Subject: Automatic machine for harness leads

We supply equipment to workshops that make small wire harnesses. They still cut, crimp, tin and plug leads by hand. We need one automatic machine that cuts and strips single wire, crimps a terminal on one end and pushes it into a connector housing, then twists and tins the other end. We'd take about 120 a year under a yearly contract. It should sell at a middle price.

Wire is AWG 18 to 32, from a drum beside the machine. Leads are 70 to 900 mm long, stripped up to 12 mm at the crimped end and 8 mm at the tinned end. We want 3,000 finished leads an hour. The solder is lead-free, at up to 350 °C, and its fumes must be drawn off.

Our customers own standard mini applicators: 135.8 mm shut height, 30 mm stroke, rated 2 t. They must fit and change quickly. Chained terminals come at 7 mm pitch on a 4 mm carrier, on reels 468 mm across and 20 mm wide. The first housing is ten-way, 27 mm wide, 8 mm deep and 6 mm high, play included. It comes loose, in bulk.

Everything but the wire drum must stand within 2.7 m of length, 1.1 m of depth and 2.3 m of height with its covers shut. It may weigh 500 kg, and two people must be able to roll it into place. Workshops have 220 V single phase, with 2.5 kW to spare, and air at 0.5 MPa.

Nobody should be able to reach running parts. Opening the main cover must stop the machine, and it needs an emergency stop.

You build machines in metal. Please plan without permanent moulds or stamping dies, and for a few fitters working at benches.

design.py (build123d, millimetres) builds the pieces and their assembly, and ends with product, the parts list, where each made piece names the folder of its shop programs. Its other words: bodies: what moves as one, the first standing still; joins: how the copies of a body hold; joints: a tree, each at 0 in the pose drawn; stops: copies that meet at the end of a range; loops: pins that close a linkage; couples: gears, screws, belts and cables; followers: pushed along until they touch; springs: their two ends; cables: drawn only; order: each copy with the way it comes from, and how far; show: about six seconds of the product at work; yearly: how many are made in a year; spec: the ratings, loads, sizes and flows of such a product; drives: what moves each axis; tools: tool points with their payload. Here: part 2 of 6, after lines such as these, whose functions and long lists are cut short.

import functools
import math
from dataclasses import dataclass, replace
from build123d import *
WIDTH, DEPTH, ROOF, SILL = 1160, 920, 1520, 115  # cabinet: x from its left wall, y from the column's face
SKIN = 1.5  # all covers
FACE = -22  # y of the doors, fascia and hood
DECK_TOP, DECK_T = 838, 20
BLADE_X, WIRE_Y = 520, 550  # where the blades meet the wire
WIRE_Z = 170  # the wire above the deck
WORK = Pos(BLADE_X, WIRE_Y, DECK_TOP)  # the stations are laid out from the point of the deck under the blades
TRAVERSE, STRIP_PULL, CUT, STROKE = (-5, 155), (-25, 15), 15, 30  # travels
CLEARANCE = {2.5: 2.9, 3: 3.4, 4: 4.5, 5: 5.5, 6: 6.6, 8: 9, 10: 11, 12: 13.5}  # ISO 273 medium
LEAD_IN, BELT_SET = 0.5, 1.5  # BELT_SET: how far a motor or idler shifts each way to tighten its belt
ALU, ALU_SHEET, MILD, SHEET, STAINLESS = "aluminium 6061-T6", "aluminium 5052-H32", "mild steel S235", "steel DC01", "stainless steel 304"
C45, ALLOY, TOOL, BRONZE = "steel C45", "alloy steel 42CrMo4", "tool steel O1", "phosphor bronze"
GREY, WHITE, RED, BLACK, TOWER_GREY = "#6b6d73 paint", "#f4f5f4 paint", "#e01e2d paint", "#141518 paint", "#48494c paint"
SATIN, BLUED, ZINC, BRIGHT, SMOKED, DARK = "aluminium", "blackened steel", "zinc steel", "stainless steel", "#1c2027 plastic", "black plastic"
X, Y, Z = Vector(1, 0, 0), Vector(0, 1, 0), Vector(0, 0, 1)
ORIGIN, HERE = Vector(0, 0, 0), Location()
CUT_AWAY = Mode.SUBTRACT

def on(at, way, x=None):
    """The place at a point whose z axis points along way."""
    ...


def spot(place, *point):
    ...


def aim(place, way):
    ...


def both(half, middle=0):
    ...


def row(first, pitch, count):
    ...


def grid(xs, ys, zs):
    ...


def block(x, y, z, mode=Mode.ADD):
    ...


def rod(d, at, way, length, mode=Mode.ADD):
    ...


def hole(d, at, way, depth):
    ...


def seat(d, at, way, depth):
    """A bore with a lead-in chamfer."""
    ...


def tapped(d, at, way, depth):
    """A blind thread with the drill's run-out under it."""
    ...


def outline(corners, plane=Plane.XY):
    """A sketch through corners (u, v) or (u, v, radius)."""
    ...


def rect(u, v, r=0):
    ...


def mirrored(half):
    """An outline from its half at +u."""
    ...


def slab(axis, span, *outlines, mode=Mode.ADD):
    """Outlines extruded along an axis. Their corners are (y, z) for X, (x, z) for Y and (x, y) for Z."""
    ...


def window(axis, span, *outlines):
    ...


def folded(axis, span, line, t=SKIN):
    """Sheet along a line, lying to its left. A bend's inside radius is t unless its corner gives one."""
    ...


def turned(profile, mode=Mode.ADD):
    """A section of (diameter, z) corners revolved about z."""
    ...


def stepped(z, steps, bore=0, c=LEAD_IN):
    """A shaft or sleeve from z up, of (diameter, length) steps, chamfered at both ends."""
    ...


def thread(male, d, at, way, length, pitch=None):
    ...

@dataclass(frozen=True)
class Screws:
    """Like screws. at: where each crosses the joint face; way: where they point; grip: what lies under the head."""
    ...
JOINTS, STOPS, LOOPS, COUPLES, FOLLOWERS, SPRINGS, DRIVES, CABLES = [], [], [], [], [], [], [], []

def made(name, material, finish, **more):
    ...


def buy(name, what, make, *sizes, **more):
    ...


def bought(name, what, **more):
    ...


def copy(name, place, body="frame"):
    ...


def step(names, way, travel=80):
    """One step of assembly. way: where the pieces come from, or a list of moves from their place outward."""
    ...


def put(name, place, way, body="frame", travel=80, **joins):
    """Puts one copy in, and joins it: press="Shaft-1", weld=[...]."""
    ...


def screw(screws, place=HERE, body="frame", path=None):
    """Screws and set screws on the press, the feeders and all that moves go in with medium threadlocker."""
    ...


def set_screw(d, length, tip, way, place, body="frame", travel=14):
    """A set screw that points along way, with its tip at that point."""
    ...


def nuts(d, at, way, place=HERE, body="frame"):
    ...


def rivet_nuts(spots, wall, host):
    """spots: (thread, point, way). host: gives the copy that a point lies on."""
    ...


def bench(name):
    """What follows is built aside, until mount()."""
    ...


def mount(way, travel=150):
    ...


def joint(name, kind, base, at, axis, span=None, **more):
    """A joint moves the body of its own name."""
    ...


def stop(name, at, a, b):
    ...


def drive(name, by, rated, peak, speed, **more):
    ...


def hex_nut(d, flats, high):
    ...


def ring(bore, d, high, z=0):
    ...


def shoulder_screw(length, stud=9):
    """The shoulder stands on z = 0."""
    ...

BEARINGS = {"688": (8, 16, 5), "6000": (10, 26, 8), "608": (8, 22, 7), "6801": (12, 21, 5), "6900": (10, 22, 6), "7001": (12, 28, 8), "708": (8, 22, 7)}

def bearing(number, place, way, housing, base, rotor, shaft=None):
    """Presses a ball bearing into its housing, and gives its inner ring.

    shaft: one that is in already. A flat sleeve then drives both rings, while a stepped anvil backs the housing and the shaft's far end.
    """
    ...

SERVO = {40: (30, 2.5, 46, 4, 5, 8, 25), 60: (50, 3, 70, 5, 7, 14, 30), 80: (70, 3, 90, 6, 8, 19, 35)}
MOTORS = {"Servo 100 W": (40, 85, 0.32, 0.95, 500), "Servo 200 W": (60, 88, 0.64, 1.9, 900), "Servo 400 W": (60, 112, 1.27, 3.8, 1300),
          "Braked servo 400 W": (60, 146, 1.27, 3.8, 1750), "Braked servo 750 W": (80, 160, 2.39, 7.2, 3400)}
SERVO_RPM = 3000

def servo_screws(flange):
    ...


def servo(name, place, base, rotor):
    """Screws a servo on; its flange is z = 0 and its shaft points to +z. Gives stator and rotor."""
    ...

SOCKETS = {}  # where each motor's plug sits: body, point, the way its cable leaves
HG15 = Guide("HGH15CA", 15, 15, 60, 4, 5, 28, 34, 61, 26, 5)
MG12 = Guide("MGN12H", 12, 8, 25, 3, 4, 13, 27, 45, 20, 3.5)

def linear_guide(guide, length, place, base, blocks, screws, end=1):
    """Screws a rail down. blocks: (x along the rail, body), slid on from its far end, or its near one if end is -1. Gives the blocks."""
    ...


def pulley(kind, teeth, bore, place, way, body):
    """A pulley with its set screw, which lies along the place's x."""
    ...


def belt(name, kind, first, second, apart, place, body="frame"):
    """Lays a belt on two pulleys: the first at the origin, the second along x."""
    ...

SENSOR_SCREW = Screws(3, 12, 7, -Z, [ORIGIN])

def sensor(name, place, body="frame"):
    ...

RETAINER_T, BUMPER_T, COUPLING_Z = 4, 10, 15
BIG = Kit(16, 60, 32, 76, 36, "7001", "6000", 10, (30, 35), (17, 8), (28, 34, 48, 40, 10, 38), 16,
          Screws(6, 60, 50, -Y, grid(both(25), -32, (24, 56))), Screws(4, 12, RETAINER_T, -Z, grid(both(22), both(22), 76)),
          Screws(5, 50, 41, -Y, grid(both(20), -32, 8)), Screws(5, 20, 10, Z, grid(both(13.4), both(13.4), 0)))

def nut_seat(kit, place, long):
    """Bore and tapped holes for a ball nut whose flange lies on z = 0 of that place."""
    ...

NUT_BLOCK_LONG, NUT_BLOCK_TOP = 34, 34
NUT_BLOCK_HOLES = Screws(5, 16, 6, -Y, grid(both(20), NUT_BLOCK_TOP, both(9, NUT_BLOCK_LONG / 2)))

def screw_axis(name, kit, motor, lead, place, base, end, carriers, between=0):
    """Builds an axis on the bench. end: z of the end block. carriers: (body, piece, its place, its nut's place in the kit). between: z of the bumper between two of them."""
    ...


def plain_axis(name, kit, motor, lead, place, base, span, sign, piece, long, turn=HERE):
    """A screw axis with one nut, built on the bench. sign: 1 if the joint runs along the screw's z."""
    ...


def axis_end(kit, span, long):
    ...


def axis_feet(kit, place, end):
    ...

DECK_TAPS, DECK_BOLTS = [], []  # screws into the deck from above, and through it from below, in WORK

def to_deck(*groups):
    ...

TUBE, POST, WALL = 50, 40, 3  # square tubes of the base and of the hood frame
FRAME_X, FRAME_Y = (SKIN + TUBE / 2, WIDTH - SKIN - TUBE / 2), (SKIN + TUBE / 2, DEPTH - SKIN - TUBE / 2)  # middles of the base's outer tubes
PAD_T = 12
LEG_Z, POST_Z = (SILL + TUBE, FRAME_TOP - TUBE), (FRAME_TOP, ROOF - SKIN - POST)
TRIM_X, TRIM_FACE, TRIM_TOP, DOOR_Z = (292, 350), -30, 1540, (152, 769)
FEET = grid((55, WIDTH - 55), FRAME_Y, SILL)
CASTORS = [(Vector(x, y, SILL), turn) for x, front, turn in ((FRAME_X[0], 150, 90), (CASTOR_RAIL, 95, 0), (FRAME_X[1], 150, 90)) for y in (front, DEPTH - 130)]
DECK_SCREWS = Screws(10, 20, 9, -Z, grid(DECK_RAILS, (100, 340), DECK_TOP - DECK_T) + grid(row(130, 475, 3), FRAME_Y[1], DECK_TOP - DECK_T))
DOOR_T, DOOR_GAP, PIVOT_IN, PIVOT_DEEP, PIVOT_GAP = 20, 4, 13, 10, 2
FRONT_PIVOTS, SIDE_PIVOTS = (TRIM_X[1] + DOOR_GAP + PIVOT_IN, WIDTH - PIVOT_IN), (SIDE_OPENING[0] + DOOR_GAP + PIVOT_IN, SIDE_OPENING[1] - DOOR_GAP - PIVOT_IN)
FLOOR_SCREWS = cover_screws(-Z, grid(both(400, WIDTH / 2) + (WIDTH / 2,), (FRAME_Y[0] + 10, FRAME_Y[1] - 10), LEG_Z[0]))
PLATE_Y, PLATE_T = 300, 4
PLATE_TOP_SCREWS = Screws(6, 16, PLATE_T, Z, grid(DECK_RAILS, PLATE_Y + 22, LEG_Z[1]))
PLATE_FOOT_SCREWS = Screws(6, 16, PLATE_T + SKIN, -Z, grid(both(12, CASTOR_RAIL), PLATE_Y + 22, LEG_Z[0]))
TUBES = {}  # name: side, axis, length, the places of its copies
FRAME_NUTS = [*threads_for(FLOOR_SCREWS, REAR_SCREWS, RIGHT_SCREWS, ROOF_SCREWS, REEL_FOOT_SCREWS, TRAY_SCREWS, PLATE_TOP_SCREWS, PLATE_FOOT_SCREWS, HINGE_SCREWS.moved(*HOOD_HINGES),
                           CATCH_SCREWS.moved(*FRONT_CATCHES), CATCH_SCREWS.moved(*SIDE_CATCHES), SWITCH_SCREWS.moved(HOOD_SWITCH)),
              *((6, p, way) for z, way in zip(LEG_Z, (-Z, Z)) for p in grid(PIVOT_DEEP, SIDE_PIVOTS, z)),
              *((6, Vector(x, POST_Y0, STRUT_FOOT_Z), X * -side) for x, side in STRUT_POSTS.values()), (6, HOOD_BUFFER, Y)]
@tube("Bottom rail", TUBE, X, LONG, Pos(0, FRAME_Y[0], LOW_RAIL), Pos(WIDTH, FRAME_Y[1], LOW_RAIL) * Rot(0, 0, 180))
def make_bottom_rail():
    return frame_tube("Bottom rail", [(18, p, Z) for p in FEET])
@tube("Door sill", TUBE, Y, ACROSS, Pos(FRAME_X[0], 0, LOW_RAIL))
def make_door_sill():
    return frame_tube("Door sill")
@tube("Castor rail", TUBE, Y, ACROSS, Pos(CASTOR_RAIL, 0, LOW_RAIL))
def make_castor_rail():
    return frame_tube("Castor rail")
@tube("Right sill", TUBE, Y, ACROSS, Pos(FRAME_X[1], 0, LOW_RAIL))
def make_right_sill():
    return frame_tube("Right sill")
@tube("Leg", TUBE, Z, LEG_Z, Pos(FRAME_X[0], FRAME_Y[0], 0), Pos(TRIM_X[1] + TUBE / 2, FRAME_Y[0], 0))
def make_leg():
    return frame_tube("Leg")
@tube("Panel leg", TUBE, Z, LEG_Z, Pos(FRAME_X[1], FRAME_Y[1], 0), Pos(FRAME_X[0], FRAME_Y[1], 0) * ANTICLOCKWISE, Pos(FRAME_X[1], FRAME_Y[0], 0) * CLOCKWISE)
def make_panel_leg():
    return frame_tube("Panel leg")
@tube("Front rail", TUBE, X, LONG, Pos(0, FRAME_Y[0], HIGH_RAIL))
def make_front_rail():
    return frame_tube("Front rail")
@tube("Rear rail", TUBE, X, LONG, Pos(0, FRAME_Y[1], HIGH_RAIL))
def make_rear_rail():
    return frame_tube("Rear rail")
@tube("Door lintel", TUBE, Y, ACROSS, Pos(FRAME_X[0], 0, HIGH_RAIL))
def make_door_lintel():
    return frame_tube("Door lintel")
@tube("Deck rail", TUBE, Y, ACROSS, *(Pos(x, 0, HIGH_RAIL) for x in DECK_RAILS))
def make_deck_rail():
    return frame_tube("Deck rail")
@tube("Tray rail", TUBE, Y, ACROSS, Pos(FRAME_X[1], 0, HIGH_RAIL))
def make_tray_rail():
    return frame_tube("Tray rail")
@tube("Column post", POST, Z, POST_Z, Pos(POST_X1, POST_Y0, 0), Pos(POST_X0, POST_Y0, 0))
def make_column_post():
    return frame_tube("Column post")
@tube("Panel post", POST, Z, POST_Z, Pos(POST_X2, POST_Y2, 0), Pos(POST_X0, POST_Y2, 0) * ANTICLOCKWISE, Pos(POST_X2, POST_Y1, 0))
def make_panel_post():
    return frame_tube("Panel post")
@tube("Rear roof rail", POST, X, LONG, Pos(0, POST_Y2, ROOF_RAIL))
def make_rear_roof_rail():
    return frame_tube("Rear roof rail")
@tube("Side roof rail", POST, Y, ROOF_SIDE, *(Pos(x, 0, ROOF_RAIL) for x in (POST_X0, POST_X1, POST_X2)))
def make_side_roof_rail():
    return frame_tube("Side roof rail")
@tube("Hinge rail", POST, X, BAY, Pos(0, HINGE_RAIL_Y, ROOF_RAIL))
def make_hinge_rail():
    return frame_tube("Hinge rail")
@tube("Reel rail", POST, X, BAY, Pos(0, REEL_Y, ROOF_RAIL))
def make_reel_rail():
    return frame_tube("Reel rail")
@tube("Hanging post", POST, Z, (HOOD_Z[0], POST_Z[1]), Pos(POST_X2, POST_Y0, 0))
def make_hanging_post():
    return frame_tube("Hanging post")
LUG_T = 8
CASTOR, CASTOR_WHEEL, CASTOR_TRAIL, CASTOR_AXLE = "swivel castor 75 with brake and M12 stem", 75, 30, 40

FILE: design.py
@bought("Castor wheel", CASTOR, finish="#e6e4e6 plastic", material="PA6", grams=90)
def castor_wheel():
    r = CASTOR_WHEEL
    with BuildPart() as part:
        turned([(10, -14.9), (24, -14.9), (26, -7), (r - 18, -7), (r - 14, -13), (r, -13, 4), (r, 13, 4), (r - 14, 13), (r - 18, 7), (26, 7), (24, 14.9), (10, 14.9)])
    return part.part


WELDED = []  # (copy, low corner, high corner)


def weld_in(name, place, corners, way):
    """Puts a piece of the frame in, and welds it to those that it stands against."""
    low, high = (Vector(*map(pick, *(spot(place, p) for p in corners))) for pick in (min, max))
    shared = lambda a, b: sorted(min(p, q) - max(r, s) for p, q, r, s in zip(high, b, low, a))
    new = put(name, place, way, weld=[other for other, a, b in WELDED if abs(shared(a, b)[0]) < 0.01 and shared(a, b)[1] > 7])
    WELDED.append((new, low, high))
    return new


for name, (side, axis, length, places) in TUBES.items():
    across = (Vector(1, 1, 1) - axis) * side / 2
    for place in places:
        weld_in(name, place, (-across, across + axis * length), -Z if name == "Hanging post" else Z)
for name, spots, way in (("Deck pad", DECK_SCREWS.at, Z), ("Foot pad", FEET, -Z), ("Castor pad", [p for p, _ in CASTORS], -Z)):
    for p in spots:
        weld_in(name, Pos(p - Z * PAD_T), (Vector(-18, -18, 0), Vector(18, 18, PAD_T)), way)
for z, rail in ((DOOR_Z[0] - PIVOT_GAP - LUG_T, "Bottom rail-1"), (DOOR_Z[1] + PIVOT_GAP, "Front rail-1")):
    for x in FRONT_PIVOTS:
        put("Door lug", Pos(x, FACE + PIVOT_DEEP, z), -Y, weld=rail)
put("Column panel", HERE, (Z - Y).normalized(), weld=["Bottom rail-1", "Front rail-1", "Side roof rail-2"])
put("Left panel", HERE, -X, weld=["Column panel-1", "Door sill-1", "Door lintel-1", "Panel post-2"])
rivet_nuts(FRAME_NUTS, WALL, lambda p: next(name for name, low, high in WELDED if all(a < v < b for a, v, b in zip(low, p, high))))
bench("feet")
for p in FEET:
    put("Levelling foot", Pos(p.X, p.Y, 0), -Z)
    put(buy("Thin nut M16", "ISO4035 M16", hex_nut, 16, 24, 8), on(p - Z * PAD_T, -Z), Z)
mount(-Z, 50)
for p, turn in CASTORS:
    place = Pos(p.X, p.Y, 0) * Rot(0, 0, turn)
    step([copy("Castor fork", place), copy("Castor wheel", place * on((CASTOR_TRAIL, 0, CASTOR_AXLE), Y))], -Z, 30)

# ================================================================ floor and deck
DECK_X, DECK_Y = (90 - BLADE_X, 1115 - BLADE_X), (66 - WIRE_Y, 915 - WIRE_Y)
GROMMETS = {"feed": Vector(-385, 250, 0), "press": Vector(305, 100, 0), "index": Vector(450, -185, 0), "tin": Vector(-130, -185, 0)}
GROMMET_HOLE, GROMMET_BORE = 50, 44
DECK_EARTH = Screws(5, 30, 1 + DECK_T, -Z, [Vector(-175, -245, -DECK_T)])
FUME_UNIT = Pos(190, 215, LEG_Z[0] + SKIN)
FUME_SCREWS = Screws(6, 12, SKIN, Z, grid(both(70), both(80), 0))


@made("Floor", SHEET, GREY)
def make_floor():
    (left, right), leg = both(524, WIDTH / 2), both(TUBE / 2 + 4, TRIM_X[1] + TUBE / 2)
    front, back = FRAME_Y[0], FRAME_Y[1]
    with BuildPart() as part:
        slab(Z, (LEG_Z[0], LEG_Z[0] + SKIN), [(left, front), (leg[0], front), (leg[0], front + 30, 3), (leg[1], front + 30, 3), (leg[1], front), (right, front), (right, back), (left, back)])
        for screws in (FLOOR_SCREWS, PLATE_FOOT_SCREWS, FUME_SCREWS.moved(FUME_UNIT)):
            screws.clear()
    return part.part


@made("Deck", ALU, SATIN)
def make_deck():
    motor = TRANSFER_AT * BELT_MOTOR
    p = motor.position
    with BuildPart() as part:
        slab(Z, (-DECK_T, 0), rect(DECK_X, DECK_Y, 10))
        window(Z, (-DECK_T, 0), rect(*CUTTER_WINDOW, 6), rect(both(24, CHUTE.X), both(24, CHUTE.Y), 6))
        window(Z, (-DECK_T, -MOTOR_WALL), rect(both(34, p.X), both(34, p.Y), 6))
        hole(SERVO[60][0], p, Z, MOTOR_WALL)
        servo_screws(60).moved(motor).tap(MOTOR_WALL)
        hole(8, spot(TRANSFER_AT, IDLER_SCREW + X * TRANSFER_APART), -Z, DECK_T)
        hole(GROMMET_HOLE, list(GROMMETS.values()), -Z, DECK_T)
        hole(FUME_D + 4, FUME, -Z, DECK_T)
        DECK_SCREWS.moved(WORK.inverse()).clear(DECK_T - DECK_SCREWS.grip)
        for screws in DECK_TAPS:
            screws.tap(DECK_T)
        for screws in (*DECK_BOLTS, DECK_EARTH):
            screws.clear()
    return part.part


@bought("Grommet", "cable bush 50 / 44 for a 20 mm plate", finish="black rubber", material="rubber")
def grommet():
    with BuildPart() as part:
        turned([(GROMMET_BORE, -DECK_T), (GROMMET_HOLE, -DECK_T), (GROMMET_HOLE, 0), (54, 0), (54, 2), (GROMMET_BORE, 2)])
    return part.part


put("Floor", HERE, [Z * 3, Y * 950])

# ================================================================ electrical plate, in PLATE: x and y are the machine's x and z
PLATE, PLATE_BACK = on((0, PLATE_Y, 0), -Y, X), on((0, PLATE_Y + PLATE_T, 0), Y, -X)
PLATE_X, DRIVE_ROW, DIN_ROW, LOW_ROW, DUCT_ROWS = (305, 1100), 590, 405, 240, (485, 325)
CABLE_SLOTS, CABLE_Z, UNIT_FOOT = ((405, 665), (680, 1080)), 700, 4
# Screwed units: what it is, width, height, depth, colour, grams
UNITS = {"Servo drive 400 W": ("servo drive 220 V 400 W, 2.8 A rated, 10 A peak, with STO", 44, 150, 130, "#2b2d31 plastic", 800),
         "Servo drive 750 W": ("servo drive 220 V 750 W, 5.5 A rated, 17 A peak, with STO", 56, 150, 150, "#2b2d31 plastic", 1100),
         "Power supply": ("switching power supply 220 V to 24 V 14.6 A 350 W", 215, 100, 50, SATIN, 800),
         "Stepper driver": ("stepper driver 24 V 2.2 A", 30, 96, 70, BLACK, 200),
         "Mains filter": ("mains filter 250 V 20 A", 55, 75, 40, ZINC, 300),
         "Solid-state relay": ("solid-state relay 240 V 10 A", 44, 58, 28, DARK, 100),
         "Feeder controller": ("two-channel vibratory feeder controller 220 V 2 A", 60, 100, 90, "#d8d4b8 paint", 600),
         "Valve manifold": ("manifold of six 5/2 solenoid valves 24 V 1 W, with dump valve and a regulator for the twister", 132, 80, 60, SATIN, 900),
         "Air service unit": ("filter-regulator G1/4 with gauge and pressure switch", 50, 150, 70, SATIN, 500)}
SERVO_AXES = ("feed", "traverse", "strip pull", "cutter", "transfer", "insert", "index", "outfeed")
STEPPER_AXES = ("scraper", "twist", "dip")
MOUNTED = {**{axis: ("Servo drive 400 W", PLATE * Pos(x, DRIVE_ROW, 0)) for axis, x in zip(SERVO_AXES, row(435, 56, 8))},
           "press": ("Servo drive 750 W", PLATE * Pos(965, DRIVE_ROW, 0)), "feeders": ("Feeder controller", PLATE * Pos(1050, DRIVE_ROW, 0)),
           "filter": ("Mains filter", PLATE * Pos(440, LOW_ROW, 0)), "24 V": ("Power supply", PLATE * Pos(600, LOW_ROW, 0)),
           **{axis: ("Stepper driver", PLATE * Pos(x, LOW_ROW, 0)) for axis, x in zip(STEPPER_AXES, row(745, 45, 3))},
           "heater": ("Solid-state relay", PLATE * Pos(895, LOW_ROW, 0)),
           "valves": ("Valve manifold", PLATE_BACK * Pos(-743, DRIVE_ROW, 0)), "air": ("Air service unit", PLATE_BACK * Pos(-893, 446, 0))}
# Units on the 35 mm rail: what it is, width, depth, colour, grams, x
DIN_UNITS = {"Breaker": ("circuit breaker 2-pole 230 V 16 A, curve C", 36, 70, "#e6e6e2 plastic", 220, 440), "Contactor": ("contactor 3-pole 18 A, coil 24 V", 45, 86, "#4a4d52 plastic", 350, 490),
             "Safety relay": ("two-channel safety relay 24 V", 23, 110, "#e8c31c plastic", 180, 535), "Temperature controller": ("temperature controller 24 V, type K", 45, 90, "#2b2d31 plastic", 180, 585),
             "PLC": ("PLC 24 V, 36 inputs, 24 outputs, EtherCAT motion", 210, 80, "#dcd9c8 plastic", 700, 735), "Terminal strip": ("terminal strip, 24 ways with earth blocks", 150, 45, "#8c9096 plastic", 300, 940),
             "Fuse holder": ("three-way fuse holder 250 V, fuses T2 A", 36, 60, "#e6e6e2 plastic", 120, 1045)}
DIN_HIGH, DIN_X, DUCT_X = 90, (410, 1090), (410, 1090)
DIN_SCREWS = Screws(4, 6, 1, -Z, grid(row(420, 220, 4), DIN_ROW, 0), "ISO7380")
DUCT_SCREWS = Screws(4, 6, 2, -Z, grid(row(450, 300, 3), 0, 0), "ISO7380")
BOARD_SIZE, BOARD_AT, BOARD_LIFT = (120, 80), PLATE * Pos(1015, LOW_ROW, 0), 6
EARTH_SCREW = Screws(5, 12, 1 + PLATE_T, -Z, [Vector(1082, DIN_ROW - 40, -PLATE_T)])
BOARD_SCREWS = Screws(3, 6, 1.6, -Z, grid((*both(BOARD_SIZE[0] / 2 - 5), 0), both(BOARD_SIZE[1] / 2 - 5), 0), "ISO7380")


def unit_screws(name):
    wide, high = UNITS[name][1:3]
    return Screws(4, 8, UNIT_FOOT, -Z, [Vector(x, y) for x, y in zip(both(wide / 2 - 10), both(high / 2 + 6))])


def screwed_unit(name):
    wide, high, deep = UNITS[name][1:4]
    with BuildPart() as part:
        slab(Z, (0, UNIT_FOOT), rect(both(wide / 2), both(high / 2 + 12), 2))
        slab(Z, (UNIT_FOOT, deep - 8), rect(both(wide / 2), both(high / 2), 2))
        for y in both(high / 4):  # plugs and terminals
            block((-wide / 2 + 4, -wide / 2 + 16), both(high / 5, y), (deep - 8, deep))
        for y in row(-0.35 * high, 0.14 * high, 6):  # vents
            block((0, wide / 2 - 4), both(1.5, y), (deep - 10, deep), CUT_AWAY)
        unit_screws(name).clear()
    return part.part


def din_unit(name):
    wide, deep = DIN_UNITS[name][1:3]
    h = DIN_HIGH / 2
    with BuildPart() as part:
        slab(X, both(wide / 2), mirrored([(17.5, 7.5), (17.5, 6.5), (17, 6.5), (17.5, 3), (h, 3), (h, 0.65 * deep), (22.5, 0.65 * deep), (22.5, deep)]))  # its clip takes EN 60715 rail
        hole(4, grid(row(-wide / 2 + 6, 11, int(wide // 11)), both(34), 0.65 * deep), -Z, 5)
    return part.part


@bought("DIN rail", "top-hat rail EN 60715 35 x 7.5", finish=ZINC, material="steel")
def din_rail():
    with BuildPart() as part:
        slab(X, DIN_X, [(DIN_ROW + u, v) for u, v in mirrored([(13.5, 0), (13.5, 6.5), (17.5, 6.5), (17.5, 7.5), (12.5, 7.5), (12.5, 1)])])
        DIN_SCREWS.clear()
    return part.part


@bought("Duct", "slotted wiring duct 30 x 50", finish="#a9adb0 plastic", material="PVC")
def duct():
    with BuildPart() as part:
        slab(X, DUCT_X, mirrored([(15, 0), (15, 50), (13, 50), (13, 2)]))
        window(Y, both(16), *(rect(both(4, x), (12, 51)) for x in row(DUCT_X[0] + 15, 25, 27)))
        DUCT_SCREWS.clear()
    return part.part


def edge_trim(x):
    with BuildPart() as part:
        slab(Y, (PLATE_Y, PLATE_Y + PLATE_T), rect(x, both(18, CABLE_Z), 10))
        slab(Y, (PLATE_Y - 1.5, PLATE_Y), rect((x[0] - 3, x[1] + 3), both(21, CABLE_Z), 13))
        window(Y, (PLATE_Y - 2, PLATE_Y + PLATE_T), rect((x[0] + 1.5, x[1] - 1.5), both(16.5, CABLE_Z), 8.5))
    return part.part


@bought("Weld stud", "earth weld stud M5 x 12, flange 14, masked for coating", finish="copper", material="steel", threads=[thread(True, 5, Z, Z, 11)])
def weld_stud():
    with BuildPart() as part:
        stepped(0, [(14, 1), (5, 11)], c=0.3)
    return part.part


buy("Earth lug", "toothed ring terminal M5 for the earth wire", ring, 5.3, 10, 1, finish="brass", material="copper")


def earth_point(name, place, host, body="frame"):
    """A stud on the hidden side of a cover. Its wire leaves along the place's x."""
    put("Weld stud", place, aim(place, Z), body, 20, weld=host)
    put("Earth lug", place * Pos(0, 0, 1), aim(place, Z), body, 20)
    nuts(5, [Z * 2], Z, place, body)
    SOCKETS[name + " earth"] = (body, spot(place, 5, 0, 2), place)


def earth_stud(stud, place):
    put("Earth lug", place * on(stud.heads()[0], stud.way), aim(place, -stud.way), travel=20)
    screw(stud, place)
    nuts(stud.d, stud.at, stud.way, place)


@made("Electrical plate", "galvanised steel DX51D", ZINC)
def make_electrical_plate():
    low, top = LEG_Z[0] + SKIN, LEG_Z[1]
    with BuildPart() as part:
        folded(X, PLATE_X, [(PLATE_Y + 36, top), (PLATE_Y, top), (PLATE_Y, low), (PLATE_Y + 36, low)], PLATE_T)
        window(Y, (PLATE_Y, PLATE_Y + PLATE_T), *(rect(x, both(18, CABLE_Z), 10) for x in CABLE_SLOTS))
        PLATE_TOP_SCREWS.clear()
        PLATE_FOOT_SCREWS.clear()
        EARTH_SCREW.moved(PLATE).clear()
        for screws in (*(unit_screws(name).moved(at) for name, at in MOUNTED.values()), DIN_SCREWS.moved(PLATE), DUCT_SCREWS.moved(*(PLATE * Pos(0, z, 0) for z in DUCT_ROWS))):
            screws.tap(PLATE_T)
        hole(4.2, BOARD_SCREWS.moved(BOARD_AT).at, Y, PLATE_T)
    return part.part


@made("Interface board", "FR4", "green plastic")
def make_interface_board():
    with BuildPart() as part:
        slab(Z, (0, 1.6), rect(both(BOARD_SIZE[0] / 2), both(BOARD_SIZE[1] / 2)))
        hole(3.2, BOARD_SCREWS.at, Z, 1.6)
    return part.part


@bought("Fume extractor", "fume filter with fan 220 V 80 W", finish="#d8d8d4 paint", material="steel", grams=7000, threads=FUME_SCREWS.threads())
def fume_extractor():
    with BuildPart() as part:
        slab(Z, (0, 300), rect(both(90), both(105), 10))
        rod(FUME_D, (60, 35, 300), Z, 25)
        for z in row(40, 16, 7):
            block((-90, -87), both(75), (z, z + 8), CUT_AWAY)
        FUME_SCREWS.tap()
    return part.part


earth_point("frame", on((TRIM_X[1] + TUBE / 2, FRAME_Y[0] + TUBE / 2, 600), Y, -Z), "Leg-2")
put("Fume extractor", FUME_UNIT, [Z * 5, X * -320])
screw(FUME_SCREWS, FUME_UNIT)
bench("electrical plate")
plate = put("Electrical plate", HERE, Y)
for x in CABLE_SLOTS:
    put(buy(f"Edge trim {x[1] - x[0]}", "grommet strip for a cable slot", edge_trim, x, finish="black rubber", material="rubber"), HERE, -Y, press=plate)
standoff = buy("Standoff M3x10", "STANDOFF M3x10", ring, 3, 4.2, BOARD_LIFT + PLATE_T)
for p in BOARD_SCREWS.at:
    put(standoff, BOARD_AT * Pos(p - Z * PLATE_T), Y, press=plate)
put("Interface board", BOARD_AT * Pos(0, 0, BOARD_LIFT), -Y)
screw(BOARD_SCREWS, BOARD_AT * Pos(0, 0, BOARD_LIFT))
for name, at in MOUNTED.values():
    what, *_, finish, grams = UNITS[name]
    put(buy(name, what, screwed_unit, name, finish=finish, grams=grams), at, aim(at, Z))
    screw(unit_screws(name), at)
for z in DUCT_ROWS:
    put("Duct", PLATE * Pos(0, z, 0), -Y)
    screw(DUCT_SCREWS, PLATE * Pos(0, z, 0))
earth_stud(EARTH_SCREW, PLATE)
rail = put("DIN rail", PLATE, -Y)
screw(DIN_SCREWS, PLATE)
for name, (what, _, _, finish, grams, x) in DIN_UNITS.items():
    put(buy(name, what, din_unit, name, finish=finish, material="PA6", grams=grams), PLATE * Pos(x, DIN_ROW, 0), -Y, snap=rail)
mount(Y, 800)
screw(PLATE_TOP_SCREWS, path=[Z * -30, Y * 650])
for p in FLOOR_SCREWS.at:
    screw(replace(FLOOR_SCREWS, at=[p]), path=[Z * 30, Y * math.copysign(100, p.Y - DEPTH / 2)] if p.Y > PLATE_Y or p.X > PLATE_X[0] else [Z * 30, Y * 35, X * -300])
screw(PLATE_FOOT_SCREWS, path=[Z * 30, Y * 650])

# ================================================================ cutter, in WORK
CUTTER_X, CUTTER_Y, CUTTER_LOW = 2, 52, -30  # its screw, and the motor's flange
CUTTER_AT = on((CUTTER_X, CUTTER_Y, CUTTER_LOW), Z, Y)
SLIDE_X, SLIDE_Z, SLIDE_BLOCK, BLADE_SEAT = both(20, CUTTER_X), (20, 100), 48, (23, 51)  # z: distances from the wire
COLUMN_X, COLUMN_Y = (SLIDE_X[1] + HG15.high, SLIDE_X[1] + HG15.high + 20), both(32, CUTTER_Y)
CUTTER_END = WIRE_Z + SLIDE_Z[1] + BIG.nut[4] + BUMPER_T - CUTTER_LOW
PACKING = COLUMN_X[0] - CUTTER_X - BIG.half
CUTTER_FEET = [replace(s, length=length, grip=s.grip + PACKING).moved(Pos(PACKING, 0, 0)) for s, length in zip(axis_feet(BIG, CUTTER_AT, CUTTER_END), (80, 65))]
CUTTER_RAIL_AT, CUTTER_RAIL_LONG = on((COLUMN_X[0], CUTTER_Y, WIRE_Z - 90), -X, Z), 180
CUTTER_RAIL_SCREWS = HG15.rail_screws(CUTTER_RAIL_LONG, 20)
COLUMN_SCREWS = Screws(8, 30, 15, -Z, grid(COLUMN_X[1] + 17, both(18, CUTTER_Y), 0))
CUTTER_WINDOW = ((-46, COLUMN_X[1] + 4), (CUTTER_Y - 36, CUTTER_Y + 43))
BLADE_T, BLADE_WIDE, BLADE_VEE, BLADE_BEVEL, BLADE_HOLES, BYPASS = 2, 16, 30, 30, (30, 44), 0.05
STRIP_A, STRIP_B = 12, 8
BLADES = (("Stripping blade", -STRIP_A), ("Cutting blade", 0), ("Stripping blade", STRIP_B))  # where their flat faces meet
BLADE_ROOT = {"Cutting blade": CUT - 3, "Stripping blade": CUT}  # the cut is through before the stripping blades bite
CHUTE, CHUTE_SIDE, CHUTE_Z = Vector(-4, -14, 0), 40, (-480, 85)
CHUTE_SCREWS = Screws(5, 12, 3, Z, grid(both(22, CHUTE.X), CHUTE.Y - 34, -DECK_T))


def arm_face(side):
    """side: -1 for the lower slide, 1 for the upper."""
    return STRIP_B + (BLADE_T + BYPASS) * (side > 0)


def blade_screws(side):
    return Screws(4, 30, STRIP_A + STRIP_B + BLADE_T, X, grid(arm_face(side), 0, [WIRE_Z + side * z for z in BLADE_HOLES]))


def slide_screws(side):
    return HG15.block_screws(40, 36).moved(on((COLUMN_X[0], CUTTER_Y, WIRE_Z + side * SLIDE_BLOCK), -X, Z))


def cutter_nut(side):
    return Pos(0, 0, WIRE_Z + side * SLIDE_Z[1] - CUTTER_LOW) * Rot(0, 90 + 90 * side, 0)


def cutter_slide(side):
    (near, far), (a, b) = ([WIRE_Z + side * z for z in span] for span in (SLIDE_Z, BLADE_SEAT))
    front, back = both(24, CUTTER_Y)
    with BuildPart() as part:
        slab(X, SLIDE_X, [(back, near), (back, far), (front, far), (front, b, 6), (-8, b), (-8, a), (front - 12, a), (front - 6, near)])
        block((SLIDE_X[0], arm_face(side)), (-8, front), (near, far), CUT_AWAY)
        hole(BIG.d + 2, (CUTTER_X, CUTTER_Y, near), Z * side, 80)
        nut_seat(BIG, CUTTER_AT * cutter_nut(side), BIG.nut[1] + 1)
        slide_screws(side).clear(4)
        blade_screws(side).tap(SLIDE_X[1] - arm_face(side))
    return part.part


@made("Lower blade slide", ALU, SATIN)
def make_lower_blade_slide():
    return cutter_slide(-1)


@made("Upper blade slide", ALU, SATIN)
def make_upper_blade_slide():
    return cutter_slide(1)


@made("Cutter column", ALU, SATIN)
def make_cutter_column():
    with BuildPart() as part:
        block(COLUMN_X, COLUMN_Y, (CUTTER_LOW + 10, CUTTER_LOW + CUTTER_END + BIG.end_long))
        block((COLUMN_X[1], COLUMN_X[1] + 30), COLUMN_Y, (0, COLUMN_SCREWS.grip))
        window(X, COLUMN_X, rect((0, COLUMN_Y[0] + 4), both(42, WIRE_Z), 6))  # the end B gripper and the chuck pass here
        for screws in (*CUTTER_FEET, CUTTER_RAIL_SCREWS.moved(CUTTER_RAIL_AT)):
            screws.tap(20)
        COLUMN_SCREWS.clear()
    return part.part


def packing(screws, z):
    with BuildPart() as part:
        slab(X, (COLUMN_X[0] - PACKING, COLUMN_X[0]), rect(COLUMN_Y, z, 1))
        screws.clear()
    return part.part


@made("Drive packing", ALU, SATIN)
def make_drive_packing():
    return packing(CUTTER_FEET[0], (CUTTER_LOW + 10, CUTTER_LOW + 70))


@made("End packing", ALU, SATIN)
def make_end_packing():
    return packing(CUTTER_FEET[1], (CUTTER_LOW + CUTTER_END, CUTTER_LOW + CUTTER_END + BIG.end_long))


def blade_edge(name, half):
    rise = half * math.tan(math.radians(BLADE_VEE)) - BLADE_ROOT[name]
    return [(half, rise), (0, -BLADE_ROOT[name]), (-half, rise)]


def blade_blank(name):
    """The wire is at the origin; the flat face is z = 0."""
    with BuildPart() as part:
        slab(Z, (0, BLADE_T), [(-BLADE_WIDE / 2, -BLADE_SEAT[1]), (BLADE_WIDE / 2, -BLADE_SEAT[1]), *blade_edge(name, BLADE_WIDE / 2)])
        hole(CLEARANCE[4], grid(0, [-z for z in BLADE_HOLES], 0), Z, BLADE_T)
    return part.part


def blade(name):
    back = BLADE_T / math.tan(math.radians(BLADE_BEVEL)) / math.cos(math.radians(BLADE_VEE))
    vee = [(0, 0), *blade_edge(name, BLADE_WIDE)]
    with BuildPart() as part:
        add(blade_blank(name))
        extrude(outline(vee).face(), math.hypot(back, BLADE_T), dir=Vector(0, -back, BLADE_T).normalized(), mode=CUT_AWAY)
    return part.part


@made("Cutting blade", TOOL, "steel")
def make_cutting_blade():
    return blade("Cutting blade")


@made("Stripping blade", TOOL, "steel")
def make_stripping_blade():
    return blade("Stripping blade")


def blade_spacer(strip):
    with BuildPart() as part:
        slab(Z, (0, strip - BLADE_T), rect(both(BLADE_WIDE / 2), (-BLADE_SEAT[1], -BLADE_SEAT[0]), 1))
        hole(CLEARANCE[4], grid(0, [-z for z in BLADE_HOLES], 0), Z, strip)
    return part.part


@made("Blade spacer A", C45, BLUED)
def make_blade_spacer_a():
    return blade_spacer(STRIP_A)


@made("Blade spacer B", C45, BLUED)
def make_blade_spacer_b():
    return blade_spacer(STRIP_B)


@made("Scrap chute", STAINLESS, BRIGHT)
def make_scrap_chute():
    with BuildPart() as part:
        slab(Z, CHUTE_Z, rect(both(CHUTE_SIDE / 2), both(CHUTE_SIDE / 2), 3))
        window(Z, CHUTE_Z, rect(both(CHUTE_SIDE / 2 - SKIN), both(CHUTE_SIDE / 2 - SKIN), 1.5))
    return part.part


@made("Chute flange", STAINLESS, BRIGHT)
def make_chute_flange():
    with BuildPart() as part:
        slab(Z, (-DECK_T - 3, -DECK_T), rect(both(31, CHUTE.X), (CHUTE.Y - 44, CHUTE.Y + 28), 4))
        window(Z, (-DECK_T - 3, -DECK_T), rect(both(CHUTE_SIDE / 2 + 0.15, CHUTE.X), both(CHUTE_SIDE / 2 + 0.15, CHUTE.Y), 3))
        CHUTE_SCREWS.clear()
    return part.part


def pan(x, y, high, t=SKIN):
    """An open box folded from one blank, standing on z = 0."""
    for axis, across, along in ((Y, x, y), (X, y, x)):
        folded(axis, (along[0] + 2 * t, along[1] - 2 * t), [(across[0], high), (across[0], 0), (across[1], 0), (across[1], high)], t)


@made("Scrap bin", STAINLESS, BRIGHT)
def make_scrap_bin():
    with BuildPart() as part:
        pan(both(120), both(120), 90)
    return part.part


bench("deck")
put("Deck", WORK, Z)
for p in GROMMETS.values():
    put("Grommet", WORK * Pos(p), Z, press="Deck-1")
CUTTER_BODY = {-1: "cutter", 1: "upper blades"}
bench("cutter unit")
put("Cutter column", WORK, Z)
linear_guide(HG15, CUTTER_RAIL_LONG, WORK * CUTTER_RAIL_AT, "frame", [(90 + side * SLIDE_BLOCK, body) for side, body in CUTTER_BODY.items()], CUTTER_RAIL_SCREWS)
put("Drive packing", WORK, -X)
put("End packing", WORK, -X)
spindle, (low_nut, top_nut), (_, middle, top_slide), first, last = screw_axis(
    "cutter", BIG, "Braked servo 400 W", 5, WORK * CUTTER_AT, "frame", CUTTER_END,
    [(CUTTER_BODY[side], piece, WORK, cutter_nut(side)) for side, piece in ((-1, "Lower blade slide"), (1, "Upper blade slide"))], WIRE_Z - SLIDE_Z[0] - CUTTER_LOW)
mount(-X)
for screws in CUTTER_FEET:
    screw(screws, WORK)
for side, body in CUTTER_BODY.items():
    screw(slide_screws(side), WORK, body)
    shift = arm_face(side) - STRIP_B  # of each blade's side towards the arm
    for (piece, x), spacer in zip(BLADES[::-1], ("Blade spacer B", "Blade spacer A", None)):
        put(piece, WORK * on((x + BYPASS * (side > 0), 0, WIRE_Z), X * side, -Y), -X, body, 40)
        if spacer:
            put(spacer, WORK * on((x + shift - BLADE_T, 0, WIRE_Z), -X, Y * side), -X, body, 40)
    screw(blade_screws(side), WORK, body)
    joint(body, "slide", "frame", spot(WORK, SLIDE_X[1], CUTTER_Y, WIRE_Z + side * SLIDE_BLOCK), Z * -side, (0, CUT))
mount(Z, 200)
to_deck(COLUMN_SCREWS)
stop("cutter", 0, low_nut, first)
stop("cutter", CUT, middle, top_slide)
COUPLES += [{"follows": "cutter rotor", "drive": "cutter", "ratio": -360 / 5, "between": [spindle, low_nut], "unit": True},
            {"follows": "upper blades", "drive": "cutter rotor", "ratio": -5 / 360, "between": [top_nut, spindle], "unit": True}]

# ================================================================ traverse and strip pull, in WORK
STAGE_X, STAGE_RAILS, STAGE_RAIL_Y, STAGE_RAIL_LONG, STAGE_BLOCKS = -200, (-310, -90), -60, 340, (-10, 89)
STAGE_LOW = BIG.half + NUT_BLOCK_TOP
STAGE_TOP, RISER_HIGH, STAGE_NUT_Y = STAGE_LOW + 12, STAGE_LOW - HG15.high, -11
TRAVERSE_AT = on((STAGE_X, STAGE_NUT_Y + TRAVERSE[1] + BIG.nut[4] + BIG.start, BIG.half), -Y)
RISER_SCREWS = HG15.rail_screws(STAGE_RAIL_LONG, 60, RISER_HIGH)
STAGE_SCREWS = HG15.block_screws(12, 7.5).moved(*(Pos(x, y, RISER_HIGH) for x in STAGE_RAILS for y in STAGE_BLOCKS))
STAGE_NUT_SCREWS = NUT_BLOCK_HOLES.moved(on((STAGE_X, STAGE_NUT_Y, BIG.half), -Y))
HEAD_X, HEAD_Y, HEAD_Z = (-180, -50), (12, 48), (84, 238)
PULL_Y, PULL_Z = HEAD_Y[0] - NUT_BLOCK_TOP, STAGE_TOP + BIG.half
PULL_AT = on((HEAD_X[0] + STRIP_PULL[0] - BIG.nut[4] - BIG.start, PULL_Y, PULL_Z), X, Y)
PULL_FEET = axis_feet(BIG, PULL_AT, axis_end(BIG, STRIP_PULL, NUT_BLOCK_LONG))
PULL_RAILS, PULL_RAIL_X, PULL_RAIL_LONG, PULL_BLOCKS = (64, 114), -213, 175, (-150, -80)
PULL_RAIL_SCREWS = MG12.rail_screws(PULL_RAIL_LONG, 10)
POST_X, POST_Y = (-296, -256), (14, 28)
POST_SCREWS = Screws(6, 20, 12, Z, grid(both(11, sum(POST_X) / 2), sum(POST_Y) / 2, STAGE_TOP))
RUN_OUT_SENSOR = on((POST_X[1], sum(POST_Y) / 2, WIRE_Z - 19), X, Z)
ROLLER_WALL, ROLLER_PITCH, ROLLER_OFF = 4, 14, 6.2  # straightener: half a roller's width, its pitch, its offset from the wire
STRAIGHTENER_SCREWS = Screws(4, 20, POST_Y[1] - POST_Y[0], -Y, grid(both(11, sum(POST_X) / 2), POST_Y[0], WIRE_Z - 16))
UPRIGHT_ROLLERS = Screws(4, 16, 2 * ROLLER_WALL, Y, [Vector(x, ROLLER_WALL, WIRE_Z + ROLLER_OFF * (-1) ** k) for k, x in enumerate(row(-320, ROLLER_PITCH, 5))])
LEVEL_ROLLERS = Screws(4, 16, 2 * ROLLER_WALL, -Z, [Vector(x, ROLLER_OFF * (-1) ** k, WIRE_Z - ROLLER_WALL) for k, x in enumerate(row(-394, ROLLER_PITCH, 5))])


@made("Rail riser", ALU, SATIN)
def make_rail_riser():
    with BuildPart() as part:
        block((0, STAGE_RAIL_LONG), both(12), (-RISER_HIGH, 0))
        RISER_SCREWS.clear()
    return part.part


@made("Traverse plate", ALU, SATIN)
def make_traverse_plate():
    with BuildPart() as part:
        slab(Z, (STAGE_LOW, STAGE_TOP), rect((-335, PULL_RAIL_X + PULL_RAIL_LONG), (-56, 130), 5))
        STAGE_SCREWS.clear(4.5)
        STAGE_NUT_SCREWS.clear(6)
        POST_SCREWS.clear()
        for screws in (*PULL_FEET, PULL_RAIL_SCREWS.moved(*(Pos(PULL_RAIL_X, y, STAGE_TOP) for y in PULL_RAILS))):
            screws.tap(12)
    return part.part


@made("Straightener post", ALU, SATIN)
def make_straightener_post():
    with BuildPart() as part:
        block(POST_X, POST_Y, (STAGE_TOP, WIRE_Z - 8))
        POST_SCREWS.tap()
        SENSOR_SCREW.moved(RUN_OUT_SENSOR).tap()
        STRAIGHTENER_SCREWS.clear()
    return part.part


@made("Straightener body", ALU, SATIN)
def make_straightener_body():
    low = WIRE_Z - 22
    with BuildPart() as part:
        block((-328, POST_X[1]), (ROLLER_WALL, POST_Y[0]), (low, WIRE_Z + 14))
        block((-404, -328), (-POST_Y[0], POST_Y[0]), (low, WIRE_Z - ROLLER_WALL))
        UPRIGHT_ROLLERS.tap(POST_Y[0] - ROLLER_WALL)
        LEVEL_ROLLERS.tap(18)
        STRAIGHTENER_SCREWS.tap(POST_Y[0] - ROLLER_WALL)
    return part.part

@bought("Straightener roller", "V-groove track roller 4 x 13 x 8, sealed", finish="chrome", material="steel", grams=5)
def straightener_roller():
    with BuildPart() as part:
        turned([(4.1, 0), (7, 0), (7, 1), (13, 1), (13, 2.8), (10.6, 4), (13, 5.2), (13, 7), (7, 7), (7, 8), (4.1, 8)])
    return part.part


for x in STAGE_RAILS:
    rail_at = on((x, STAGE_RAIL_Y, RISER_HIGH), Z, Y)
    put("Rail riser", WORK * rail_at, Z)
    linear_guide(HG15, STAGE_RAIL_LONG, WORK * rail_at, "frame", [(y - STAGE_RAIL_Y, "traverse") for y in STAGE_BLOCKS], RISER_SCREWS)
    DECK_TAPS.append(RISER_SCREWS.moved(rail_at))
plain_axis("traverse", BIG, "Servo 400 W", 16, WORK * TRAVERSE_AT, "frame", TRAVERSE, -1, "Nut block", NUT_BLOCK_LONG)
mount(Z)
to_deck(*axis_feet(BIG, TRAVERSE_AT, axis_end(BIG, TRAVERSE, NUT_BLOCK_LONG)))
bench("traverse plate")
put("Traverse plate", WORK, Z, "traverse")
put("Straightener post", WORK, Z, "traverse")
screw(POST_SCREWS, WORK, "traverse")
sensor("run-out", WORK * RUN_OUT_SENSOR, "traverse")
mount(Z)
screw(STAGE_SCREWS, WORK, "traverse")
screw(STAGE_NUT_SCREWS, WORK, "traverse")

# ================================================================ feed head, in WORK
MODULE, GEAR_TEETH, GEAR_WIDE, GEAR_HUB, FEED_SHAFT = 1.5, 27, 8, 7, 10
ROLLER_X, ROLLER_D, ROLLER_WIDE, TYRE_BORE = -85, 40, 12, 34
LOWER_Z, UPPER_Z = both(MODULE * GEAR_TEETH / 2, WIRE_Z)
SLOT_Y, SLOT_Z = 24, (WIRE_Z, 224)  # the rocker lies in this slot across the back of the body
ROCKER_Y, ROCKER_X, ROCKER_HALF, PIVOT_X, SPRING_X = (SLOT_Y + 0.1, HEAD_Y[1]), (-172, -68), 16, -135, -110
ROCKER_MID, ROCKER_LIFT, SPRING_Z = 36, 6.3, (202, 222)
BASE_Z, BASE_BACK = (STAGE_TOP + MG12.high, STAGE_TOP + MG12.high + 12), 130
FEED_MOTOR_X, FEED_PLATE_Y, FEED_BELT_Y = -153, (86, 96), 74
FEED_MOTOR_AT = on((FEED_MOTOR_X, FEED_PLATE_Y[1], LOWER_Z), -Y)
HEAD_NUT_SCREWS = replace(NUT_BLOCK_HOLES, length=40, grip=30).moved(on((HEAD_X[0], PULL_Y, PULL_Z), X, -Z))
HEAD_SCREWS = Screws(5, 40, 30, Y, grid((-99, -80, -57), HEAD_Y[1], sum(BASE_Z) / 2))
BASE_SCREWS = MG12.block_screws(12, 9).moved(*(Pos(x, y, STAGE_TOP) for x in PULL_BLOCKS for y in PULL_RAILS))
FEED_PLATE_SCREWS = Screws(5, 16, 8, -Z, grid(both(41, FEED_MOTOR_X), sum(FEED_PLATE_Y) / 2, BASE_Z[1]))
FEED_PLATE_X = both(50, FEED_MOTOR_X)
TUBE_D, TUBE_CLAMPS = 8, (-134, -57)
TUBE_CLAMP_SCREWS = Screws(4, 25, 20, Y, grid(0, HEAD_Y[0], both(9.5)))
COVER_SCREWS = Screws(4, 8, SKIN, -Z, grid((-150, -75), 40, HEAD_Z[1]), "ISO7380")
FLAT, ROLLER_HUB = 4.5, 8  # the shafts' flats lie this far from their axes


@made("Feed head body", ALU, SATIN, threads=[thread(False, 12, (SPRING_X, ROCKER_MID, HEAD_Z[1]), -Z, 14)])
def make_feed_head_body():
    wide = BEARINGS["6900"][2]
    with BuildPart() as part:
        slab(Y, HEAD_Y, [(HEAD_X[0], HEAD_Z[0]), (HEAD_X[1], HEAD_Z[0]), (HEAD_X[1], HEAD_Z[1], 14), (HEAD_X[0], HEAD_Z[1], 14)])
        block(HEAD_X, (SLOT_Y, HEAD_Y[1]), SLOT_Z, CUT_AWAY)
        hole(19, (ROLLER_X, HEAD_Y[0], LOWER_Z), Y, 36)
        seat(22, (ROLLER_X, HEAD_Y[0], LOWER_Z), Y, wide)
        seat(22, (ROLLER_X, HEAD_Y[1], LOWER_Z), -Y, wide)
        hole(26, (ROLLER_X, HEAD_Y[0], UPPER_Z + 2.5), Y, 12)
        hole(24, (-122, HEAD_Y[0], 130), Y, 36)
        hole(6, (PIVOT_X, HEAD_Y[0], UPPER_Z), Y, 12)
        hole(12, (SPRING_X, ROCKER_MID, HEAD_Z[1]), -Z, 14)
        HEAD_NUT_SCREWS.clear(6)
        HEAD_SCREWS.clear(6)
        TUBE_CLAMP_SCREWS.moved(*(Pos(x, 0, WIRE_Z) for x in TUBE_CLAMPS)).tap()
        COVER_SCREWS.tap()
    return part.part


@made("Feed head base", ALU, SATIN)
def make_feed_head_base():
    with BuildPart() as part:
        slab(Z, BASE_Z, rect((FEED_PLATE_X[0] - BELT_SET, HEAD_X[1]), (HEAD_Y[1], BASE_BACK), 2))
        BASE_SCREWS.clear(3)
        FEED_PLATE_SCREWS.tap(12)
        HEAD_SCREWS.tap()
    return part.part


@made("Feed motor plate", ALU, SATIN)
def make_feed_motor_plate():
    toe, low = FEED_PLATE_X[1] - FEED_MOTOR_X, BASE_Z[1]
    half = [(toe, low), (toe, low + FEED_PLATE_SCREWS.grip), (31, low + FEED_PLATE_SCREWS.grip, 3), (31, LOWER_Z + 32, 5)]
    with BuildPart() as part:
        slab(Y, FEED_PLATE_Y, [(FEED_MOTOR_X + u, *rest) for u, *rest in mirrored(half)])
        seat(SERVO[60][0], FEED_MOTOR_AT.position, -Y, 10)
        servo_screws(60).moved(FEED_MOTOR_AT).tap(10)
        FEED_PLATE_SCREWS.slots(X, BELT_SET)
    return part.part


@made("Rocker", ALU, SATIN, threads=[thread(False, 8, (ROCKER_X[0], ROCKER_MID, UPPER_Z), X, 17)])
def make_rocker():
    (left, right), (low, top), wide = ROCKER_X, both(ROCKER_HALF, UPPER_Z), BEARINGS["6900"][2]
    with BuildPart() as part:
        slab(Y, ROCKER_Y, [(left, low), (right - 14, low, 6), (right - 8, SLOT_Z[0]), (right, SLOT_Z[0]), (right, top, 6), (left, top, 3)])  # its foot sets the least gap
        hole(19, (ROLLER_X, ROCKER_Y[0], UPPER_Z), Y, 24)
        seat(22, (ROLLER_X, ROCKER_Y[0], UPPER_Z), Y, wide)
        seat(22, (ROLLER_X, ROCKER_Y[1], UPPER_Z), -Y, wide)
        hole(8, (PIVOT_X, ROCKER_Y[0], UPPER_Z), Y, 24)
        hole(11, (SPRING_X, ROCKER_MID, SPRING_Z[0]), Z, 6)
        tapped(8, (left, ROCKER_MID, UPPER_Z), X, 17)
    return part.part


def feed_shaft(collar_end, end, flats):
    """z is WORK's y."""
    front, back = -ROLLER_WIDE / 2 - ROLLER_HUB, ROLLER_WIDE / 2
    with BuildPart() as part:
        stepped(front, [(FEED_SHAFT, back - front), (13, collar_end - back), (FEED_SHAFT, end - collar_end)])
        for z in ((front, front + ROLLER_HUB), flats):
            block((FLAT, 7), both(7), z, CUT_AWAY)
    return part.part


GEAR_SCREW_Y = HEAD_Y[1] + 1 + GEAR_WIDE + GEAR_HUB / 2


@made("Lower feed shaft", C45, "steel")
def make_lower_feed_shaft():
    return feed_shaft(HEAD_Y[0], FEED_BELT_Y + 8, both(4, GEAR_SCREW_Y))


@made("Upper feed shaft", C45, "steel")
def make_upper_feed_shaft():
    return feed_shaft(ROCKER_Y[0], GEAR_SCREW_Y + GEAR_HUB / 2, both(4, GEAR_SCREW_Y))


@made("Feed roller", C45, BLUED)
def make_feed_roller():
    with BuildPart() as part:
        stepped(-ROLLER_WIDE / 2 - ROLLER_HUB, [(22, ROLLER_HUB), (TYRE_BORE, ROLLER_WIDE)], FEED_SHAFT + 0.02)
        hole(4, (0, 0, -(ROLLER_WIDE + ROLLER_HUB) / 2), X, 11)
    return part.part


BACKLASH = 0.12


def gear_blank():
    """Its teeth start at z = 1, behind a boss for the bearing's inner ring."""
    with BuildPart() as part:
        stepped(0, [(13.6, 1), (MODULE * (GEAR_TEETH + 2), GEAR_WIDE), (22, GEAR_HUB)], FEED_SHAFT + 0.02, 0.3)
        hole(4, (0, 0, 1 + GEAR_WIDE + GEAR_HUB / 2), X, 11)
    return part.part


@made("Feed gear", C45, BLUED)
def make_feed_gear():
    pitch = MODULE * GEAR_TEETH / 2
    base, root, tip = pitch * math.cos(math.radians(20)), pitch - 1.25 * MODULE, pitch + MODULE + 0.2
    involute = lambda r: math.tan(math.acos(base / r)) - math.acos(base / r)
    half_gap = lambda r: (math.pi * MODULE / 2 + BACKLASH) / (2 * pitch) + involute(max(r, base)) - involute(pitch)
    flank = [Vector(r * math.cos(half_gap(r)), r * math.sin(half_gap(r))) for r in row(base, (tip - base) / 4, 5)]
    foot = Vector(root * math.cos(half_gap(root)), root * math.sin(half_gap(root)))
    with BuildPart() as part:
        add(gear_blank())
        with BuildSketch(mode=Mode.PRIVATE) as gap:
            with BuildLine():
                for side in (1, -1):
                    Spline(*((p.X, side * p.Y) for p in flank))
                    Line((foot.X, side * foot.Y), (flank[0].X, side * flank[0].Y))
                for p in (foot, flank[-1]):
                    Line((p.X, p.Y), (p.X, -p.Y))
            make_face()
        with BuildSketch(Plane.XY.offset(1)):
            with PolarLocations(0, GEAR_TEETH, 180 / GEAR_TEETH):
                add(gap.sketch)
        extrude(amount=GEAR_WIDE, mode=CUT_AWAY)
    return part.part


KNOB_STEM, PINCH_D, PINCH_WIRE = 26, 10, 1.4


@made("Pressure knob", STAINLESS, BRIGHT, threads=[thread(True, 12, (0, 0, 0), Z, KNOB_STEM - 4)])
def make_pressure_knob():
    with BuildPart() as part:
        stepped(-4, [(6.5, 4), (12, KNOB_STEM - 4), (9.5, 4), (30, 10)])
    return part.part


@made("Pinch spring", "spring steel", "steel")
def make_pinch_spring():
    return ring(PINCH_D - 2 * PINCH_WIRE, PINCH_D, SPRING_Z[1] - SPRING_Z[0])


LEVER_D, LEVER_STRAIGHT, LEVER_ARM, LEVER_ANGLE, LEVER_R, LEVER_THREAD = 8, 28, 60, 50, 16, 14


@made("Lift lever", STAINLESS, BRIGHT, threads=[thread(True, LEVER_D, ORIGIN, X, LEVER_THREAD)])
def make_lift_lever():
    with BuildPart() as part:
        with BuildLine(Plane.XZ):
            first = Line((LEVER_THREAD, 0), (LEVER_THREAD - LEVER_STRAIGHT, 0))
            bend = JernArc(first @ 1, first % 1, LEVER_R, -LEVER_ANGLE)
            Line(bend @ 1, bend @ 1 + (bend % 1) * LEVER_ARM)
        with BuildSketch(Plane.YZ.offset(LEVER_THREAD)):
            Circle(LEVER_D / 2)
        sweep()
    return part.part


@made("Tube clamp", ALU, SATIN)
def make_tube_clamp():
    with BuildPart() as part:
        slab(X, both(6), rect((-8, HEAD_Y[0]), both(14), 1))
        hole(TUBE_D, (-6, 0, 0), X, 12)
        hole(4, ORIGIN, -Y, 8)
        TUBE_CLAMP_SCREWS.clear()
    return part.part


@made("Entry tube", STAINLESS, BRIGHT)
def make_entry_tube():
    with BuildPart() as part:
        turned([(4.5, 0), (7, 0), (TUBE_D - 0.04, 0.5), (TUBE_D - 0.04, 44), (6, 52), (4.5, 52)])
    return part.part


@made("Nozzle", STAINLESS, BRIGHT)
def make_nozzle():
    with BuildPart() as part:
        turned([(4.5, 0), (6, 0), (TUBE_D - 0.04, 6), (TUBE_D - 0.04, 36), (6, 52), (4.5, 52)])
    return part.part


@made("Feed head cover", STAINLESS, BRIGHT)
def make_feed_head_cover():
    """Guards the gears and the belt against a hand that comes in by the wire opening."""
    left, right, top, back, bend = HEAD_X[0], HEAD_X[1] + 1, HEAD_Z[1], FEED_PLATE_Y[1], 2 * SKIN
    with BuildPart() as part:
        folded(X, (left + bend, right - bend), [(32, top), (back, top), (back, LOWER_Z + 36)])
        folded(Y, (HEAD_Y[1] + 1, FEED_PLATE_Y[0] - 1), [(left, LOWER_Z - 25), (left, top), (right, top), (right, LOWER_Z + 10)])
        window(Z, (top, top + SKIN), rect(both(16, SPRING_X), (20, 52), 4), rect((left - 10, left + 14), (20, HEAD_Y[1] + 1), 4))  # for the knob and the lever
        COVER_SCREWS.clear()
    return part.part


def press_feed_shaft(piece, at, faces, housing, base, body):
    """On the bench press, with no force through the balls. faces: the housing's front and back."""
    front = bearing("6900", at * Pos(0, 0, faces[0]), -Y, housing, base, body)
    shaft = put(piece, at, -Y, body, 100, press=front)  # a tube anvil backs the inner ring through the empty rear seat
    bearing("6900", at * Pos(0, 0, faces[1] - BEARINGS["6900"][2]), Y, housing, base, body, shaft)


def fit_roller_and_gear(at, body):
    """Gives the gear."""
    tyre = buy("Roller tyre", "urethane roller sleeve 34 x 40 x 12", ring, TYRE_BORE, ROLLER_D, ROLLER_WIDE, -ROLLER_WIDE / 2, finish="black rubber", material="polyurethane")
    bench(body)
    roller = put("Feed roller", at, -Y, body)
    put(tyre, at, -Y, body, glue=roller)
    mount(-Y, 100)
    set_screw(4, 6, (FLAT, 0, -(ROLLER_WIDE + ROLLER_HUB) / 2), -X, at, body)
    gear = put("Feed gear", at * Pos(0, 0, HEAD_Y[1]), [Y * 34.5, Z * 60], body)
    set_screw(4, 6, (FLAT, 0, GEAR_SCREW_Y), -X, at, body)
    return gear


HEAD = "strip pull"
LOWER_AT, UPPER_AT = WORK * on((ROLLER_X, 0, LOWER_Z), Y, Z), WORK * on((ROLLER_X, 0, UPPER_Z), Y, Z)
for y in PULL_RAILS:
    linear_guide(MG12, PULL_RAIL_LONG, WORK * Pos(PULL_RAIL_X, y, STAGE_TOP), "traverse", [(x - PULL_RAIL_X, HEAD) for x in PULL_BLOCKS], PULL_RAIL_SCREWS, -1)
put("Feed head base", WORK, Z, HEAD)
screw(BASE_SCREWS, WORK, HEAD)
plain_axis("strip pull", BIG, "Servo 200 W", 10, WORK * PULL_AT, "traverse", STRIP_PULL, 1, "Nut block", NUT_BLOCK_LONG, Rot(0, 0, -90))
bench("feed head")
head_body = put("Feed head body", WORK, Y, HEAD)
press_feed_shaft("Lower feed shaft", LOWER_AT, HEAD_Y, head_body, HEAD, "feed")
mount(Y, 80)
screw(HEAD_NUT_SCREWS, WORK, HEAD)
mount(Z)
for screws in PULL_FEET:
    screw(screws, WORK, "traverse")
screw(HEAD_SCREWS, WORK, HEAD)
put("Straightener body", WORK, Z, "traverse")
screw(STRAIGHTENER_SCREWS, WORK, "traverse")
for screws in (UPRIGHT_ROLLERS, LEVEL_ROLLERS):
    step([copy("Straightener roller", WORK * on(p, -screws.way), "traverse") for p in screws.at], -screws.way, 30)
    screw(screws, WORK, "traverse")
gears = [fit_roller_and_gear(LOWER_AT, "feed")]
bench("rocker")
rocker = put("Rocker", WORK, Y, "rocker")
press_feed_shaft("Upper feed shaft", UPPER_AT, ROCKER_Y, rocker, "rocker", "upper roller")
put("Lift lever", WORK * Pos(ROCKER_X[0], ROCKER_MID, UPPER_Z), -X, "rocker")
pinch_spring = put("Pinch spring", WORK * Pos(SPRING_X, ROCKER_MID, SPRING_Z[0]), Z, "rocker")
mount(Y, 100)
put(shoulder_screw(24.2), WORK * on((PIVOT_X, SLOT_Y, UPPER_Z), Y), Y, HEAD, 40)
bench("knob")
put("Pressure knob", WORK * Pos(SPRING_X, ROCKER_MID, SPRING_Z[1]), Z, HEAD)
put(buy("Thin nut M12", "ISO4035 M12", hex_nut, 12, 18, 6), WORK * Pos(SPRING_X, ROCKER_MID, HEAD_Z[1]), -Z, HEAD)
mount(Z)
gears.append(fit_roller_and_gear(UPPER_AT, "upper roller"))
put("Feed motor plate", WORK, Z, HEAD, 170)
screw(FEED_PLATE_SCREWS, WORK, HEAD)
big = pulley("5M", 40, 10, LOWER_AT * Pos(0, 0, FEED_BELT_Y), [Y * 17, X * 70], "feed")
feed_motor = servo("Servo 400 W", WORK * FEED_MOTOR_AT, HEAD, "feed rotor")
small = pulley("5M", 20, 14, WORK * on((FEED_MOTOR_X, FEED_BELT_Y, LOWER_Z), Y, Z), [Y * -17, X * -60], "feed rotor")
feed_belt = belt("Feed belt", "5M", 20, 40, ROLLER_X - FEED_MOTOR_X, WORK * on((FEED_MOTOR_X, FEED_BELT_Y, LOWER_Z), Y), HEAD)
for x, piece, start in zip(TUBE_CLAMPS, ("Entry tube", "Nozzle"), (ROLLER_X - 65, ROLLER_X + 13)):
    clamp_at = WORK * Pos(x, 0, WIRE_Z)
    bench(piece)
    put("Tube clamp", clamp_at, -Y, HEAD)
    put(piece, WORK * on((start, 0, WIRE_Z), X), -X, HEAD)
    set_screw(4, 6, (0, 0.02 - TUBE_D / 2, 0), Y, clamp_at, HEAD)
    mount(-Y)
    screw(TUBE_CLAMP_SCREWS, clamp_at, HEAD)
put("Feed head cover", WORK, Z, HEAD, 140)
screw(COVER_SCREWS, WORK, HEAD)
joint("feed", "hinge", HEAD, LOWER_AT.position, Y)
joint("feed rotor", "hinge", HEAD, spot(WORK, FEED_MOTOR_AT.position), Y)
joint("rocker", "hinge", HEAD, spot(WORK, PIVOT_X, ROCKER_MID, UPPER_Z), -Y, (0, ROCKER_LIFT))
joint("upper roller", "hinge", "rocker", UPPER_AT.position, Y)
stop("rocker", 0, rocker, head_body)
stop("rocker", ROCKER_LIFT, rocker, head_body)
SPRINGS.append({"copy": pinch_spring, "from": ["rocker", spot(WORK, SPRING_X, ROCKER_MID, SPRING_Z[0])], "to": [HEAD, spot(WORK, SPRING_X, ROCKER_MID, SPRING_Z[1])]})
COUPLES += [{"follows": "feed rotor", "drive": "feed", "between": [small, big], "belt": feed_belt}, {"follows": "upper roller", "drive": "feed", "ratio": -1, "between": gears[::-1]}]
drive("feed", feed_motor, 2 * MOTORS["Servo 400 W"][2], 2 * MOTORS["Servo 400 W"][3], 3 * SERVO_RPM)
